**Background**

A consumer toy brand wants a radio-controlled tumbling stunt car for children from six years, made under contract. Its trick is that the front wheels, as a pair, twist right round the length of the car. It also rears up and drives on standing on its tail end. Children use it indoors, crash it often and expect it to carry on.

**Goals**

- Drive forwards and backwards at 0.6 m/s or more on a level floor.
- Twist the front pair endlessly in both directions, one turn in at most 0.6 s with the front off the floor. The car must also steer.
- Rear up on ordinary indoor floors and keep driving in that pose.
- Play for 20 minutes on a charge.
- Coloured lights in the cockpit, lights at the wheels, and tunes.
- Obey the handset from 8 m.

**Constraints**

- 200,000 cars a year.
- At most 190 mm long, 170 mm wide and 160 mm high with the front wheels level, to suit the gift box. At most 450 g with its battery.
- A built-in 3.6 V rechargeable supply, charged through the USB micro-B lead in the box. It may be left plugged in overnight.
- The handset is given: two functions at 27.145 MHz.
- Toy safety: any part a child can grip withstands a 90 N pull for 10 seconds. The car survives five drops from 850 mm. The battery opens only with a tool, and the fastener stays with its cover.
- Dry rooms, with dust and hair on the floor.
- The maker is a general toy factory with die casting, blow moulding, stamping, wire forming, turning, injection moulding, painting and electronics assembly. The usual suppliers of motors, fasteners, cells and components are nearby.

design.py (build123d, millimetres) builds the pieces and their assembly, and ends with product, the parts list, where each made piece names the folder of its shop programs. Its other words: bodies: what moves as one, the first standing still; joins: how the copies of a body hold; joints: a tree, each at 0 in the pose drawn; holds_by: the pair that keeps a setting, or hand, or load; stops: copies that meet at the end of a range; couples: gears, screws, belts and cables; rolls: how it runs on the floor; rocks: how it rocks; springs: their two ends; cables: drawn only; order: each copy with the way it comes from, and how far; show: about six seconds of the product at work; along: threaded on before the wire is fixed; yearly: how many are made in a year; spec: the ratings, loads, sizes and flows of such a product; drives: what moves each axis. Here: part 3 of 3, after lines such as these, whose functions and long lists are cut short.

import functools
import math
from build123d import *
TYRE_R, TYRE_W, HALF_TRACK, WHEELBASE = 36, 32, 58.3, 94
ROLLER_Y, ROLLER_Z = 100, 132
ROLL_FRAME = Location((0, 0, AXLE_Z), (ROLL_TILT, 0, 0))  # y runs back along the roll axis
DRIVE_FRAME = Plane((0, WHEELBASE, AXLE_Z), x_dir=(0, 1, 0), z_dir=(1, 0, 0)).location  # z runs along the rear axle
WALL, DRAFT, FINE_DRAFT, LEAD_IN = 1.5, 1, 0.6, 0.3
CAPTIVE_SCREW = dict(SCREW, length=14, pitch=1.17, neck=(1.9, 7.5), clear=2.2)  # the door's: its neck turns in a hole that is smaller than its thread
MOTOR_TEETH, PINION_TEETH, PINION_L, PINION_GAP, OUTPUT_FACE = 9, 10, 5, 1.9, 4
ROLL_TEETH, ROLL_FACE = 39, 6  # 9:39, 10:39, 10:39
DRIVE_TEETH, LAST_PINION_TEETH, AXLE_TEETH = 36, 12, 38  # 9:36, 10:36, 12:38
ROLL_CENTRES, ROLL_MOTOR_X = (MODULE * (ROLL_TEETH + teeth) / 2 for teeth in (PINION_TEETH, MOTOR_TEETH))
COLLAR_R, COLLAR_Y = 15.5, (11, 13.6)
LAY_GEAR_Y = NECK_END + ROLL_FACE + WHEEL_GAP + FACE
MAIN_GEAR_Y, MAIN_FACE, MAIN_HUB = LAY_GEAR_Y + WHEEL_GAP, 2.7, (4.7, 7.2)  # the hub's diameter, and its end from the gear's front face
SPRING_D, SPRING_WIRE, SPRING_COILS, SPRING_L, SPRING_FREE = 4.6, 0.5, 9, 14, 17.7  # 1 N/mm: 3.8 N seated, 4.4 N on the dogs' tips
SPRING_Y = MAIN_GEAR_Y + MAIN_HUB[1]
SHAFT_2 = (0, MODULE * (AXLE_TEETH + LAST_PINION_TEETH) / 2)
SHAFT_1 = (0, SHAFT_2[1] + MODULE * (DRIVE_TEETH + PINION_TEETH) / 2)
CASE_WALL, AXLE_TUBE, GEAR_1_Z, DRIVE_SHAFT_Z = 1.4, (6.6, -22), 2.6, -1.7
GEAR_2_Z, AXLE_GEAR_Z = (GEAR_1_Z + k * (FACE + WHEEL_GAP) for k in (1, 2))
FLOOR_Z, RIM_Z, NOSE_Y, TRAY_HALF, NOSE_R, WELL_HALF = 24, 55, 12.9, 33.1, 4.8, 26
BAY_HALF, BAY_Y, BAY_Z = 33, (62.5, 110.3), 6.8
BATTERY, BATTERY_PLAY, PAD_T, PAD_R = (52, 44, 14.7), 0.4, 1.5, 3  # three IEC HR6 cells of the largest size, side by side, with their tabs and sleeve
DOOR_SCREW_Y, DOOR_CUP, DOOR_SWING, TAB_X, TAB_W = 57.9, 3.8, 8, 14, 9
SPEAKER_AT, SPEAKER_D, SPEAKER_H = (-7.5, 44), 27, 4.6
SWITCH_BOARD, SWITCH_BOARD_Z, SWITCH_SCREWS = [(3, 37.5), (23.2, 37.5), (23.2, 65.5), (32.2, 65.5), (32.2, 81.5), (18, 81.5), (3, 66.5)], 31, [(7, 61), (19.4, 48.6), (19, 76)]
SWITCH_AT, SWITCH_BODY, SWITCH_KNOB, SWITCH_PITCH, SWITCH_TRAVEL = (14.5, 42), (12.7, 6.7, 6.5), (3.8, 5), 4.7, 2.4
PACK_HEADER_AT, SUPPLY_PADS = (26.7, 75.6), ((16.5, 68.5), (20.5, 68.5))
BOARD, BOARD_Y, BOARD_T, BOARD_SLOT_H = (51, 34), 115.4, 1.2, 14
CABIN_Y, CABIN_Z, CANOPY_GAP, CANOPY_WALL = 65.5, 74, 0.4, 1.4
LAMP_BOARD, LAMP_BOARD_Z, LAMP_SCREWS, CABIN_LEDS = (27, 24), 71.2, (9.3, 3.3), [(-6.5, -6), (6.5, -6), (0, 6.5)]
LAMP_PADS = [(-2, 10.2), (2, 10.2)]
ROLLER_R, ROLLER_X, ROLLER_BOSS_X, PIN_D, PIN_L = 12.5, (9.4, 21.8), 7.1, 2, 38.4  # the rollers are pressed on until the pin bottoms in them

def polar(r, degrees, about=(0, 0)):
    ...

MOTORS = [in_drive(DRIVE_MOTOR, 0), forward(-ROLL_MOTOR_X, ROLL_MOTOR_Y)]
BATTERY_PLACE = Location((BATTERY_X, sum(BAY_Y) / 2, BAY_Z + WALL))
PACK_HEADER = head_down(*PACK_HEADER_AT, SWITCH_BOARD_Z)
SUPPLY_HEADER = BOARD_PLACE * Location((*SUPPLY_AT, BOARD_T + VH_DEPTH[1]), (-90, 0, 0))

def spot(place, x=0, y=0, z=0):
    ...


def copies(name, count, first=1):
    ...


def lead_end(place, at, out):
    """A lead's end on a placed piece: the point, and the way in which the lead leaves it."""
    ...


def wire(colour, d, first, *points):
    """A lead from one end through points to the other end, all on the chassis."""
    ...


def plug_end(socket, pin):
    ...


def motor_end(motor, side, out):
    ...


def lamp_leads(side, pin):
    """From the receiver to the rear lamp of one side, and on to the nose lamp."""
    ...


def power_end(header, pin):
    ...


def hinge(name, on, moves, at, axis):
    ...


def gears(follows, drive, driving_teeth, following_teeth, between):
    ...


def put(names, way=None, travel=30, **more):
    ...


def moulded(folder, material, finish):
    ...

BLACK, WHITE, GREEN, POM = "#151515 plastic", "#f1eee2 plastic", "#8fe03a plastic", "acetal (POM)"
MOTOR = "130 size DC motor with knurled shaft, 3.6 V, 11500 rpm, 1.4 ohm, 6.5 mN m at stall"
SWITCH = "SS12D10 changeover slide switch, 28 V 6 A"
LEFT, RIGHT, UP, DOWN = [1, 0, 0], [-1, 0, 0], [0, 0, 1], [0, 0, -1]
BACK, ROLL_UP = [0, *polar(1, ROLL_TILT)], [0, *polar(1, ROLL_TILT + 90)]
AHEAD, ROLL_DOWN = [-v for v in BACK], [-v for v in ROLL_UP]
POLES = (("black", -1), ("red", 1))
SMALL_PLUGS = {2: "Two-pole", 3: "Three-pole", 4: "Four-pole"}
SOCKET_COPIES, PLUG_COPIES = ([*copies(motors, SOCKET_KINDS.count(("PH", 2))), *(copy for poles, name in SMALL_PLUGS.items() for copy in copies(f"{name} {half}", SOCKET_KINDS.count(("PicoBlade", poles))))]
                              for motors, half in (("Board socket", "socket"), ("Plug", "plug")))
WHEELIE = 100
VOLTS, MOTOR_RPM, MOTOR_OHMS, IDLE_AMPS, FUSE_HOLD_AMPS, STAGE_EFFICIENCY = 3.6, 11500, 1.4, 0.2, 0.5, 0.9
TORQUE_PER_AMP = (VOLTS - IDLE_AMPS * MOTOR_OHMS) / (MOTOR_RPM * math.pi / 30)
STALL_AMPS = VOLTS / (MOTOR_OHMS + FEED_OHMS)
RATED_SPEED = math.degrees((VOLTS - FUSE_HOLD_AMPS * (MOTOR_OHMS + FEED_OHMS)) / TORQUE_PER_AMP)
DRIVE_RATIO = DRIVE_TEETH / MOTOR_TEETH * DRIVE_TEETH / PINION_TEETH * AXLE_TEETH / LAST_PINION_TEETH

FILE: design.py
ROLL_RATIO = ROLL_TEETH / MOTOR_TEETH * (ROLL_TEETH / PINION_TEETH) ** 2


def output_torque(amps, ratio):
    return round((amps - IDLE_AMPS) * TORQUE_PER_AMP * ratio * STAGE_EFFICIENCY**3, 3)


product = {
    "name": "Radio-controlled tumbling stunt car",  # the handset and the USB charging lead that come in its box are left out
    "yearly": 200000,
    "pieces": {
        "Tub": moulded("tub", "ABS", BLACK),
        "Shell": moulded("shell", "ABS", "#1430d8 plastic"),
        "Canopy": moulded("canopy", "PC", "clear"),
        "Cabin": moulded("cabin", "ABS", "#c4c0c4 plastic"),
        "Light ball": moulded("light_ball", "PC", "#ebe9e4 plastic"),
        "Surround": moulded("surround", "ABS", "#d9b520 plastic"),
        "Tail": moulded("tail", "PC", "clear"),
        "Roller": moulded("roller", "ABS", BLACK),
        "Tyre": moulded("tyre", "TPU", "clear"),
        "Front hub": moulded("front_hub", "ABS", GREEN),
        "Rear hub": moulded("rear_hub", "ABS", GREEN),
        "Carrier top": moulded("carrier_top", "ABS", BLACK),
        "Carrier bottom": moulded("carrier_bottom", "ABS", BLACK),
        "Roll box": moulded("roll_box", "PA6", BLACK),
        "Roll lid": moulded("roll_lid", "PA6", BLACK),
        "Drive case": moulded("drive_case", "PA6", BLACK),
        "Drive cover": moulded("drive_cover", "PA6", BLACK),
        "Side cover": moulded("side_cover", "ABS", BLACK),
        "Door": moulded("door", "ABS", BLACK),
        "Carrier gear": moulded("carrier_gear", POM, WHITE),
        "Lay gear": moulded("lay_gear", POM, WHITE),
        "Main gear": moulded("main_gear", POM, WHITE),
        "Main pinion": moulded("main_pinion", POM, WHITE),
        "Pinion": moulded("pinion", POM, WHITE),
        "First gear": moulded("first_gear", POM, WHITE),
        "Second gear": moulded("second_gear", POM, WHITE),
        "Axle gear": moulded("axle_gear", POM, WHITE),
        "Sleeve": moulded("sleeve", POM, WHITE),
        **{name: {"folder": name.lower().replace(" ", "_"), "material": "bolt steel 23MnB4", "finish": "nickel"} for name in ("Front axle", "Rear axle", "Roller pin", "Main shaft")},

        "Clutch spring": {"folder": "clutch_spring", "material": "spring steel", "finish": "steel"},
        "Aerial": {"folder": "aerial", "material": "phosphor bronze", "finish": "tin"},
        "Pad": {"folder": "pad", "material": "foam", "finish": "black foam"},
        "Receiver board": {"folder": "receiver", "material": "FR4", "finish": "green plastic"},
        "Switch board": {"folder": "switch_board", "material": "FR4", "finish": "green plastic"},
        "Lamp board": {"folder": "lamp_board", "material": "FR4", "finish": "green plastic"},
        **{f"{name} screw": {"bought": "TAPPING 2.6x8"} for name in ("Lug", "Foot", "Side", "Cabin", "Tail", "Shell")},
        **{f"{name} screw": {"bought": "TAPPING 2.2x6.5"} for name in ("Carrier", "Lid", "Cover", "Wheel", "Lamp", "Ball", "Switch")},
        "Door screw": {"bought": "captive pan head tapping screw 2.6 x 14, neck 1.9 x 7.5", "material": "steel", "finish": "zinc steel",
                       "threads": [{"male": True, "d": CAPTIVE_SCREW["d"], "pitch": -CAPTIVE_SCREW["pitch"], "from": [0, 0, -CAPTIVE_SCREW["neck"][1]], "to": [0, 0, -CAPTIVE_SCREW["length"]]}]},
        "Gear shaft": {"bought": "ISO2338 2x20"},
        "Motor can": {"bought": MOTOR, "material": "steel", "finish": "zinc steel", "grams": 12},
        "Motor rotor": {"bought": MOTOR, "material": "steel", "finish": "steel", "grams": 5},
        "Capacitor": {"bought": "ceramic disc capacitor 100 nF 50 V", "material": "ceramic", "finish": "#c8762a plastic", "grams": 0.2},
        "Wheel lamp": {"bought": "LED 3", "finish": "clear"},
        "Battery": {"bought": "NiMH battery pack 3 x AA, 3.6 V 600 mAh, with PTC fuse and leads", "material": "steel", "finish": "#a6d860 plastic", "grams": 60},
        **{f"{name} plug": {"bought": "JST VHR-2N plug, 10 A", "material": "PA6", "finish": WHITE, "grams": 0.6} for name in ("Pack", "Supply")},
        "Pack socket": {"bought": "JST B2P-VH header, 10 A", "material": "PA6", "finish": WHITE, "grams": 0.5},
        "Supply socket": {"bought": "JST B2PS-VH side entry header, 10 A", "material": "PA6", "finish": WHITE, "grams": 0.6},
        "Speaker": {"bought": "speaker 27 mm 8 ohm 0.25 W", "material": "steel", "finish": "zinc steel", "grams": 5},
        "Switch": {"bought": SWITCH, "material": "steel", "finish": "zinc steel", "grams": 2},
        "Switch knob": {"bought": SWITCH, "material": "PA6", "finish": BLACK, "grams": 0.2},
        "Charging socket": {"bought": "USB micro-B socket, vertical, 5 V 1.8 A", "material": "steel", "finish": "nickel", "grams": 0.4},
        "Board socket": {"bought": "JST S2B-PH-K socket, 2 A", "material": "PA6", "finish": WHITE, "grams": 0.2},
        "Plug": {"bought": "JST PHR-2 plug, 2 A", "material": "PA6", "finish": WHITE, "grams": 0.1},
        **{f"{name} socket": {"bought": f"Molex PicoBlade 53048-0{poles}10 socket, 1 A", "material": "PA6", "finish": WHITE, "grams": 0.1} for poles, name in SMALL_PLUGS.items()},
        **{f"{name} plug": {"bought": f"Molex PicoBlade 51021-0{poles}00 plug, 1 A", "material": "PA6", "finish": WHITE, "grams": 0.05} for poles, name in SMALL_PLUGS.items()},
    },
    "bodies": {
        "chassis": ["Tub-1"],
        "carrier": ["Carrier top-1", "Carrier bottom-1", "Carrier gear-1", *copies("Carrier screw", 3)],
        "front wheels": ["Front axle-1", *copies("Front hub", 2), *copies("Tyre", 2)],
        "rear wheels": ["Rear axle-1", "Axle gear-1", *copies("Sleeve", 2), *copies("Rear hub", 2), *copies("Wheel screw", 2), *copies("Tyre", 2, 3)],
        "rollers": ["Roller pin-1", *copies("Roller", 2)],
        "second gear": ["Second gear-1"], "first gear": ["First gear-1"], "drive rotor": ["Motor rotor-1", "Pinion-1"],
        "lay gear": ["Lay gear-1"], "main gear": ["Main shaft-1", "Main pinion-1", "Main gear-1", "Clutch spring-1"], "roll rotor": ["Motor rotor-2", "Pinion-2"],
        "switch knob": ["Switch knob-1"],
    },
    "joins": [
        *([a, b, "press"] for k in (1, 2) for a, b in ((f"Front hub-{k}", "Front axle-1"), (f"Sleeve-{k}", "Rear axle-1"), (f"Roller-{k}", "Roller pin-1"), (f"Pinion-{k}", f"Motor rotor-{k}"))),
        *([f"Tyre-{k + 1}", hub_name, "snap"] for k, hub_name in enumerate([*copies("Front hub", 2), *copies("Rear hub", 2)])),
        ["Axle gear-1", "Rear axle-1", "press"], ["Main pinion-1", "Main shaft-1", "press"],
        ["Carrier gear-1", "Carrier top-1", "press"],  # a push fit over both halves: the hexagon takes the torque and a rib keeps it on
        ["Receiver board-1", "Tub-1", "press"],  # wedged in tapered slots, under the shell's fins
        ["Surround-1", "Cabin-1", "glue"], ["Speaker-1", "Tub-1", "glue"], ["Pad-1", "Tub-1", "glue"],
        *([lamp, seat_name, "glue"] for lamp, seat_name in zip(copies("Wheel lamp", 4), ["Tub-1", "Tub-1", *copies("Side cover", 2)])),
        *([f"Capacitor-{k}", f"Motor can-{k}", "solder"] for k in (1, 2)),
        *([name, "Receiver board-1", "solder"] for name in (*SOCKET_COPIES, "Supply socket-1", "Aerial-1")),
        *([name, "Switch board-1", "solder"] for name in ("Switch-1", "Charging socket-1", "Pack socket-1")),
        # the plugs hold by their friction locks
        *([a, b, "press"] for a, b in zip([*PLUG_COPIES, "Pack plug-1", "Supply plug-1"], [*SOCKET_COPIES, "Pack socket-1", "Supply socket-1"])),
    ],
    "joints": [
        hinge("rear axle", "chassis", "rear wheels", spot(DRIVE_FRAME), LEFT),
        hinge("carrier roll", "chassis", "carrier", spot(ROLL_FRAME, 0, COLLAR_Y[1]), BACK),
        hinge("front axle", "carrier", "front wheels", spot(ROLL_FRAME), LEFT),
        hinge("tail rollers", "chassis", "rollers", [0, ROLLER_Y, ROLLER_Z], LEFT),
        hinge("second gear", "chassis", "second gear", spot(DRIVE_FRAME, *SHAFT_2, GEAR_2_Z), LEFT),
        hinge("first gear", "chassis", "first gear", spot(DRIVE_FRAME, *SHAFT_1, GEAR_1_Z), LEFT),
        hinge("drive rotor", "chassis", "drive rotor", spot(MOTORS[0]), LEFT),
        hinge("lay gear", "chassis", "lay gear", spot(ROLL_FRAME, ROLL_CENTRES, LAY_GEAR_Y), BACK),
        hinge("main gear", "chassis", "main gear", spot(ROLL_FRAME, 0, MAIN_GEAR_Y), BACK),
        hinge("roll rotor", "chassis", "roll rotor", spot(MOTORS[1]), BACK),
        {"name": "main switch", "type": "slide", "on": "chassis", "moves": "switch knob", "at": [*SWITCH_AT, SWITCH_BOARD_Z - SWITCH_BODY[2]], "axis": LEFT, "range": [0, SWITCH_TRAVEL], "holds_by": ["Switch knob-1", "Switch-1"]},
    ],
    "stops": [{"joint": "main switch", "at": at, "between": ["Switch knob-1", "Switch-1"]} for at in (0, SWITCH_TRAVEL)],
    "couples": [
        gears("second gear", "rear axle", AXLE_TEETH, LAST_PINION_TEETH, ["Second gear-1", "Axle gear-1"]),
        gears("first gear", "second gear", DRIVE_TEETH, PINION_TEETH, ["First gear-1", "Second gear-1"]),
        gears("drive rotor", "first gear", DRIVE_TEETH, MOTOR_TEETH, ["Pinion-1", "First gear-1"]),
        gears("lay gear", "carrier roll", ROLL_TEETH, PINION_TEETH, ["Lay gear-1", "Carrier gear-1"]),
        gears("main gear", "lay gear", ROLL_TEETH, PINION_TEETH, ["Main pinion-1", "Lay gear-1"]),
        gears("roll rotor", "main gear", ROLL_TEETH, MOTOR_TEETH, ["Pinion-2", "Main gear-1"]),
    ],
    # The clutch slips at 21 to 27 mN m: the motor gives it 19 at most, and a blow on a front wheel passes up to 0.51 N m to the carrier's gear, whose teeth bear 0.57. It is drawn seated, as one body
    "springs": [{"copy": "Clutch spring-1", "from": ["main gear", spot(ROLL_FRAME, 0, SPRING_Y)], "to": ["main gear", spot(ROLL_FRAME, 0, SPRING_Y + SPRING_L)]}],
    # Gears and bores are greased. The peak is the stall behind all that feeds the motor; the rating and its speed are those at the current that the motor's fuse holds.
    # Rolling the carrier lifts the nose with 0.09 N m. Rearing up takes 0.115 N m with the car held and 0.095 while it gathers speed; the stall gives 0.123, and a change from reverse to forward 0.15.
    "drives": [{"joint": joint, "by": [f"Motor can-{k}", f"Motor rotor-{k}"], "rated": output_torque(FUSE_HOLD_AMPS, ratio), "peak": output_torque(STALL_AMPS, ratio),
                "speed": round(RATED_SPEED / ratio), "brake": False} for k, joint, ratio in ((1, "rear axle", DRIVE_RATIO), (2, "carrier roll", ROLL_RATIO))],
    "rolls": {"along": [0, -1, 0], "wheels": [["front axle", "Tyre-1"], ["rear axle", "Tyre-3"]], "driven_by": "rear axle"},
    "rocks": {"axis": RIGHT, "centre": spot(DRIVE_FRAME), "range": [0, WHEELIE]},  # no rocker: it stands on four tyres, and the drive rears it up on the rear pair until the tail rollers land
    # One rail: the pack's 3.6 V, 0.5 A under way, 2.8 A with both motors stalled and 4.2 A at the very most, through the pack's own fuse, its 10 A plug, the 6 A main switch and the 10 A supply plug J6.
    # The switch cuts everything. When off it connects the pack to the USB socket, through a diode, which keeps the socket dead, and a resistor, which leaves a full pack 55 mA (0.09 C).
    # Each motor has a bridge that coasts at rest and holds the current under 2 A, in a reversal too, so the 2 A plugs bear it, and a resettable fuse that holds 0.5 A and trips by 1 A; a stall draws 1.5 A cold, 1.2 A hot.
    # Drive motor: bridge Q10 to Q15, F1, J2, white leads. Roll motor: bridge Q20 to Q25, F2, J3, orange leads.
    # Wheel lamps: 15 mA a side, J1 and J7, yellow and brown leads. Cabin lamps: 35 mA, J4, on leads with a loop that lets the shell lie beside the tub while they are plugged in. Speaker: melody chip U2, J5. Aerial: radio stage Q1 and decoder U1.
    # Each kind of load has a plug of its own: JST PH for the motors, and 1 A PicoBlade with two poles for the speaker, three for the wheel lamps and four for the cabin lamps.
    # Only the outer poles are wired, so a narrower plug that is forced into a wider socket closes no circuit.
    # There are no brakes, encoders or sensors, and no lead crosses a joint.
    "cables": [
        *(wire(colour, 1.3, lead_end(BATTERY_PLACE, (BATTERY[0] / 2, 14.6 + pin * 1.25, BATTERY[2] / 2), LEFT), (26.6 + 1.6 * pin, 96.8 + 1.4 * pin, 15), (26.7 + 2 * pin, 88, 11.6), (26.7 + 2 * pin, 79, 9.6),
               power_end(PACK_HEADER, pin)) for colour, pin in POLES),
        *(wire(colour, 1.3, lead_end(Pos(*pad, SWITCH_BOARD_Z + BOARD_T), (0, 0, 0), UP), (21 + pin * 1.2, 70.6, 46), (22 + pin * 0.8, 80, 58), (22 + pin * 0.8, 94, 65.4), (21.4 + pin * 1.3, 104, 67.6), power_end(SUPPLY_HEADER, pin))
          for (colour, pin), pad in zip(POLES, SUPPLY_PADS)),
        wire("white", 1, plug_end(3, -1), (-5.4, 110.4, 66), (-14, 108.4, 67.6), (-23, 103, 66.6), (-28.6, 95, 60), (-29.6, 88.4, 53), motor_end(0, -1, (1, 0.8, -0.1))),
        wire("white", 1, plug_end(3, 1), (-4.4, 110.8, 67.4), (-14, 109.6, 68.8), (-23.4, 104, 68), (-28.6, 94, 66), motor_end(0, 1, (1, 0.1, -0.1))),
        wire("orange", 1, plug_end(4, 1), (4.6, 108.6, 68), (-2, 102, 71.6), (-3.2, 92, 71.4), (-5.4, 83, 70.6), (-10, 73, 68.6), motor_end(1, 1, (0.2, 0, -1))),
        wire("orange", 1, plug_end(4, -1), (2.6, 108.2, 66.6), (-3.6, 102.6, 70.2), (-4.6, 92, 71), (-7.4, 83, 70.2), (-11.6, 75, 67.6), (-13.4, 72, 59), motor_end(1, -1, (0, 0.4, -1))),
        *(wire(colour, 0.8, plug_end(1, pin), (pin - 14.8, 108.4, 63.6), (pin - 15, 104.6, 60), (pin - 14, 103.6, 49), (-10 + pin / 2, 97, 44 + pin), (-6 - pin, 96, 50), (-8 - pin, 95.6, 60), (-12 - pin, 93, 68.4),
               (-12.4 - pin, 85, 72.2), (-6 + pin, 81.6 + pin / 2, 72.4), (2 * pin - 1, 79.8 + pin / 2, 70), lead_end(Pos(0, CABIN_Y, LAMP_BOARD_Z), (*pad, 0), (0, 1, -0.6)))
          for (colour, pin), pad in zip(POLES, LAMP_PADS)),
        *(wire("blue", 0.8, plug_end(2, pin), (pin - 7.8, 108.4, 63.6), (pin - 8, 104.8, 60), (pin - 9.6, 106.4, 46), (-13.4, 106.4 + pin / 2, 35), (-20.6 + pin / 2, 103.6 + pin / 2, 28), (-21 + pin / 2, 94, 27.4), (-18 + pin / 2, 76, 28),
               (-10 + pin, 62, 32), lead_end(Pos(*SPEAKER_AT, FLOOR_Z + WALL), (2 * pin, 9, 3.3), (0, 1, 1))) for pin in (-1, 1)),
        *(lead for side in (1, -1) for pin in (1, -1) for lead in lamp_leads(side, pin)),
    ],
    "order": [
        {"group": "drive motor", "steps": [put(["Motor can-1", "Motor rotor-1"]), put("Pinion-1", LEFT)]},
        {"group": "geared axle", "steps": [put("Rear axle-1"), put("Axle gear-1", RIGHT, 75)]},
        {"group": "drive", "steps": [
            put("Drive case-1"), put("@drive motor", LEFT, 50), put(copies("Gear shaft", 2), LEFT), put("First gear-1", LEFT), put("Second gear-1", LEFT), put("@geared axle", LEFT, 75),
            put("Drive cover-1", LEFT, 60), put(copies("Cover screw", 3), LEFT), put("Sleeve-1", LEFT), put("Sleeve-2", RIGHT), put("Capacitor-1", RIGHT)]},
        {"group": "roll motor", "steps": [put(["Motor can-2", "Motor rotor-2"]), put("Pinion-2", AHEAD)]},
        {"group": "clutch", "steps": [put("Main shaft-1"), put("Clutch spring-1", AHEAD, 40), put("Main gear-1", AHEAD), put("Main pinion-1", AHEAD)]},
        {"group": "carrier", "steps": [
            put("Carrier top-1"), put("Front axle-1", ROLL_DOWN), put("Carrier bottom-1", ROLL_DOWN), put(copies("Carrier screw", 3), ROLL_DOWN), put("Carrier gear-1", BACK), put("@clutch", BACK)]},
        {"group": "lay shaft", "steps": [put("Gear shaft-3"), put("Lay gear-1", BACK)]},
        # the three shafts are laid in the box one by one and turned into mesh; here they go in as one
        {"group": "roll train", "steps": [put("@carrier"), put("@lay shaft", LEFT, 20), put("@roll motor", RIGHT, 20)]},
        {"group": "roll", "steps": [put("Roll box-1"), put("@roll train", ROLL_UP), put("Roll lid-1", ROLL_UP), put(copies("Lid screw", 3), ROLL_UP), put("Capacitor-2", BACK)]},
        {"group": "switch board", "steps": [put("Switch board-1"), put(["Switch-1", "Switch knob-1"], DOWN), put(["Charging socket-1", "Pack socket-1"], DOWN)]},
        {"group": "receiver", "steps": [put("Receiver board-1"), put([*SOCKET_COPIES, "Supply socket-1"], [0, -1, 0]), put("Aerial-1", [0, -1, 0])]},
        *({"group": f"side {k}", "steps": [put(f"Side cover-{k}"), put(f"Wheel lamp-{k + 2}", way)]} for k, way in ((1, RIGHT), (2, LEFT))),
        {"group": "cabin", "steps": [put("Cabin-1"), put("Surround-1", UP), put("Light ball-1", UP), put("Ball screw-1", UP), put("Lamp board-1", DOWN), put(copies("Lamp screw", 2), DOWN)]},
        {"group": "top", "steps": [
            put("Shell-1"), put("Tail-1", DOWN, 100), put(copies("Tail screw", 4), DOWN), put("Canopy-1", DOWN, 70), put("@cabin", DOWN, 60), put(copies("Cabin screw", 4), DOWN),
            put("Roller pin-1", LEFT), put("Roller-1", LEFT), put("Roller-2", RIGHT)]},
        *({"group": f"wheel {k + 1}", "steps": [put(hub_name), put(f"Tyre-{k + 1}", (LEFT, RIGHT)[k % 2], 45)]} for k, hub_name in enumerate([*copies("Front hub", 2), *copies("Rear hub", 2)])),
        put("Tub-1"), put("Speaker-1", UP, 60), put("@switch board", UP, 60), put(copies("Switch screw", len(SWITCH_SCREWS)), UP, 60),
        put("@drive", UP, 60), put(copies("Foot screw", 2), UP, 50), put(["@side 1", "@side 2"], UP, 50), put(copies("Side screw", 2), UP, 50),
        put("@roll", ROLL_UP, 60), put(copies("Lug screw", 4), ROLL_DOWN), put(copies("Wheel lamp", 2), UP), put("@receiver", UP, 60), put([*PLUG_COPIES, "Supply plug-1"], UP),
        put("Pad-1", DOWN), put("Battery-1", DOWN), put("Pack plug-1", DOWN),
        put("Door-1", turn={"at": [0, BAY_Y[1] - WALL, BAY_Z + WALL], "axis": LEFT, "angle": DOOR_SWING}, path=[[0, *polar(-2.2, DOOR_SWING)], [0, 0, -20]]),
        put("Door screw-1", DOWN),  # it cuts its way through the door once, and stays in it
        put("@top", UP, 80), put(copies("Shell screw", 4), DOWN, 60),
        put(["@wheel 1", "@wheel 3"], LEFT, 40), put(["@wheel 2", "@wheel 4"], RIGHT, 40), put("Wheel screw-1", LEFT), put("Wheel screw-2", RIGHT),
    ],
    "show": [
        {"light": True, "seconds": 0.4},
        {"move": {"rear axle": -360}, "seconds": 0.5},
        {"move": {"rear axle": -120, "rock": WHEELIE}, "seconds": 0.5},
        {"move": {"rear axle": 240, "carrier roll": 720, "tail rollers": 360 * TYRE_R / ROLLER_R}, "seconds": 2.8},
        {"move": {"rear axle": 120, "rock": 0}, "seconds": 0.7},
        {"move": {"rear axle": 0}, "seconds": 0.9},
    ],
    "spec": {
        "grams": 350,
        "size": [150, None, 140],
        "volts": VOLTS,
        "loads": [{"on": name, "newtons": 90, "way": LEFT} for name in ("Front hub-1", "Rear hub-1", "Roller-1")],  # the pull test for toys, held for 10 seconds
    },
}
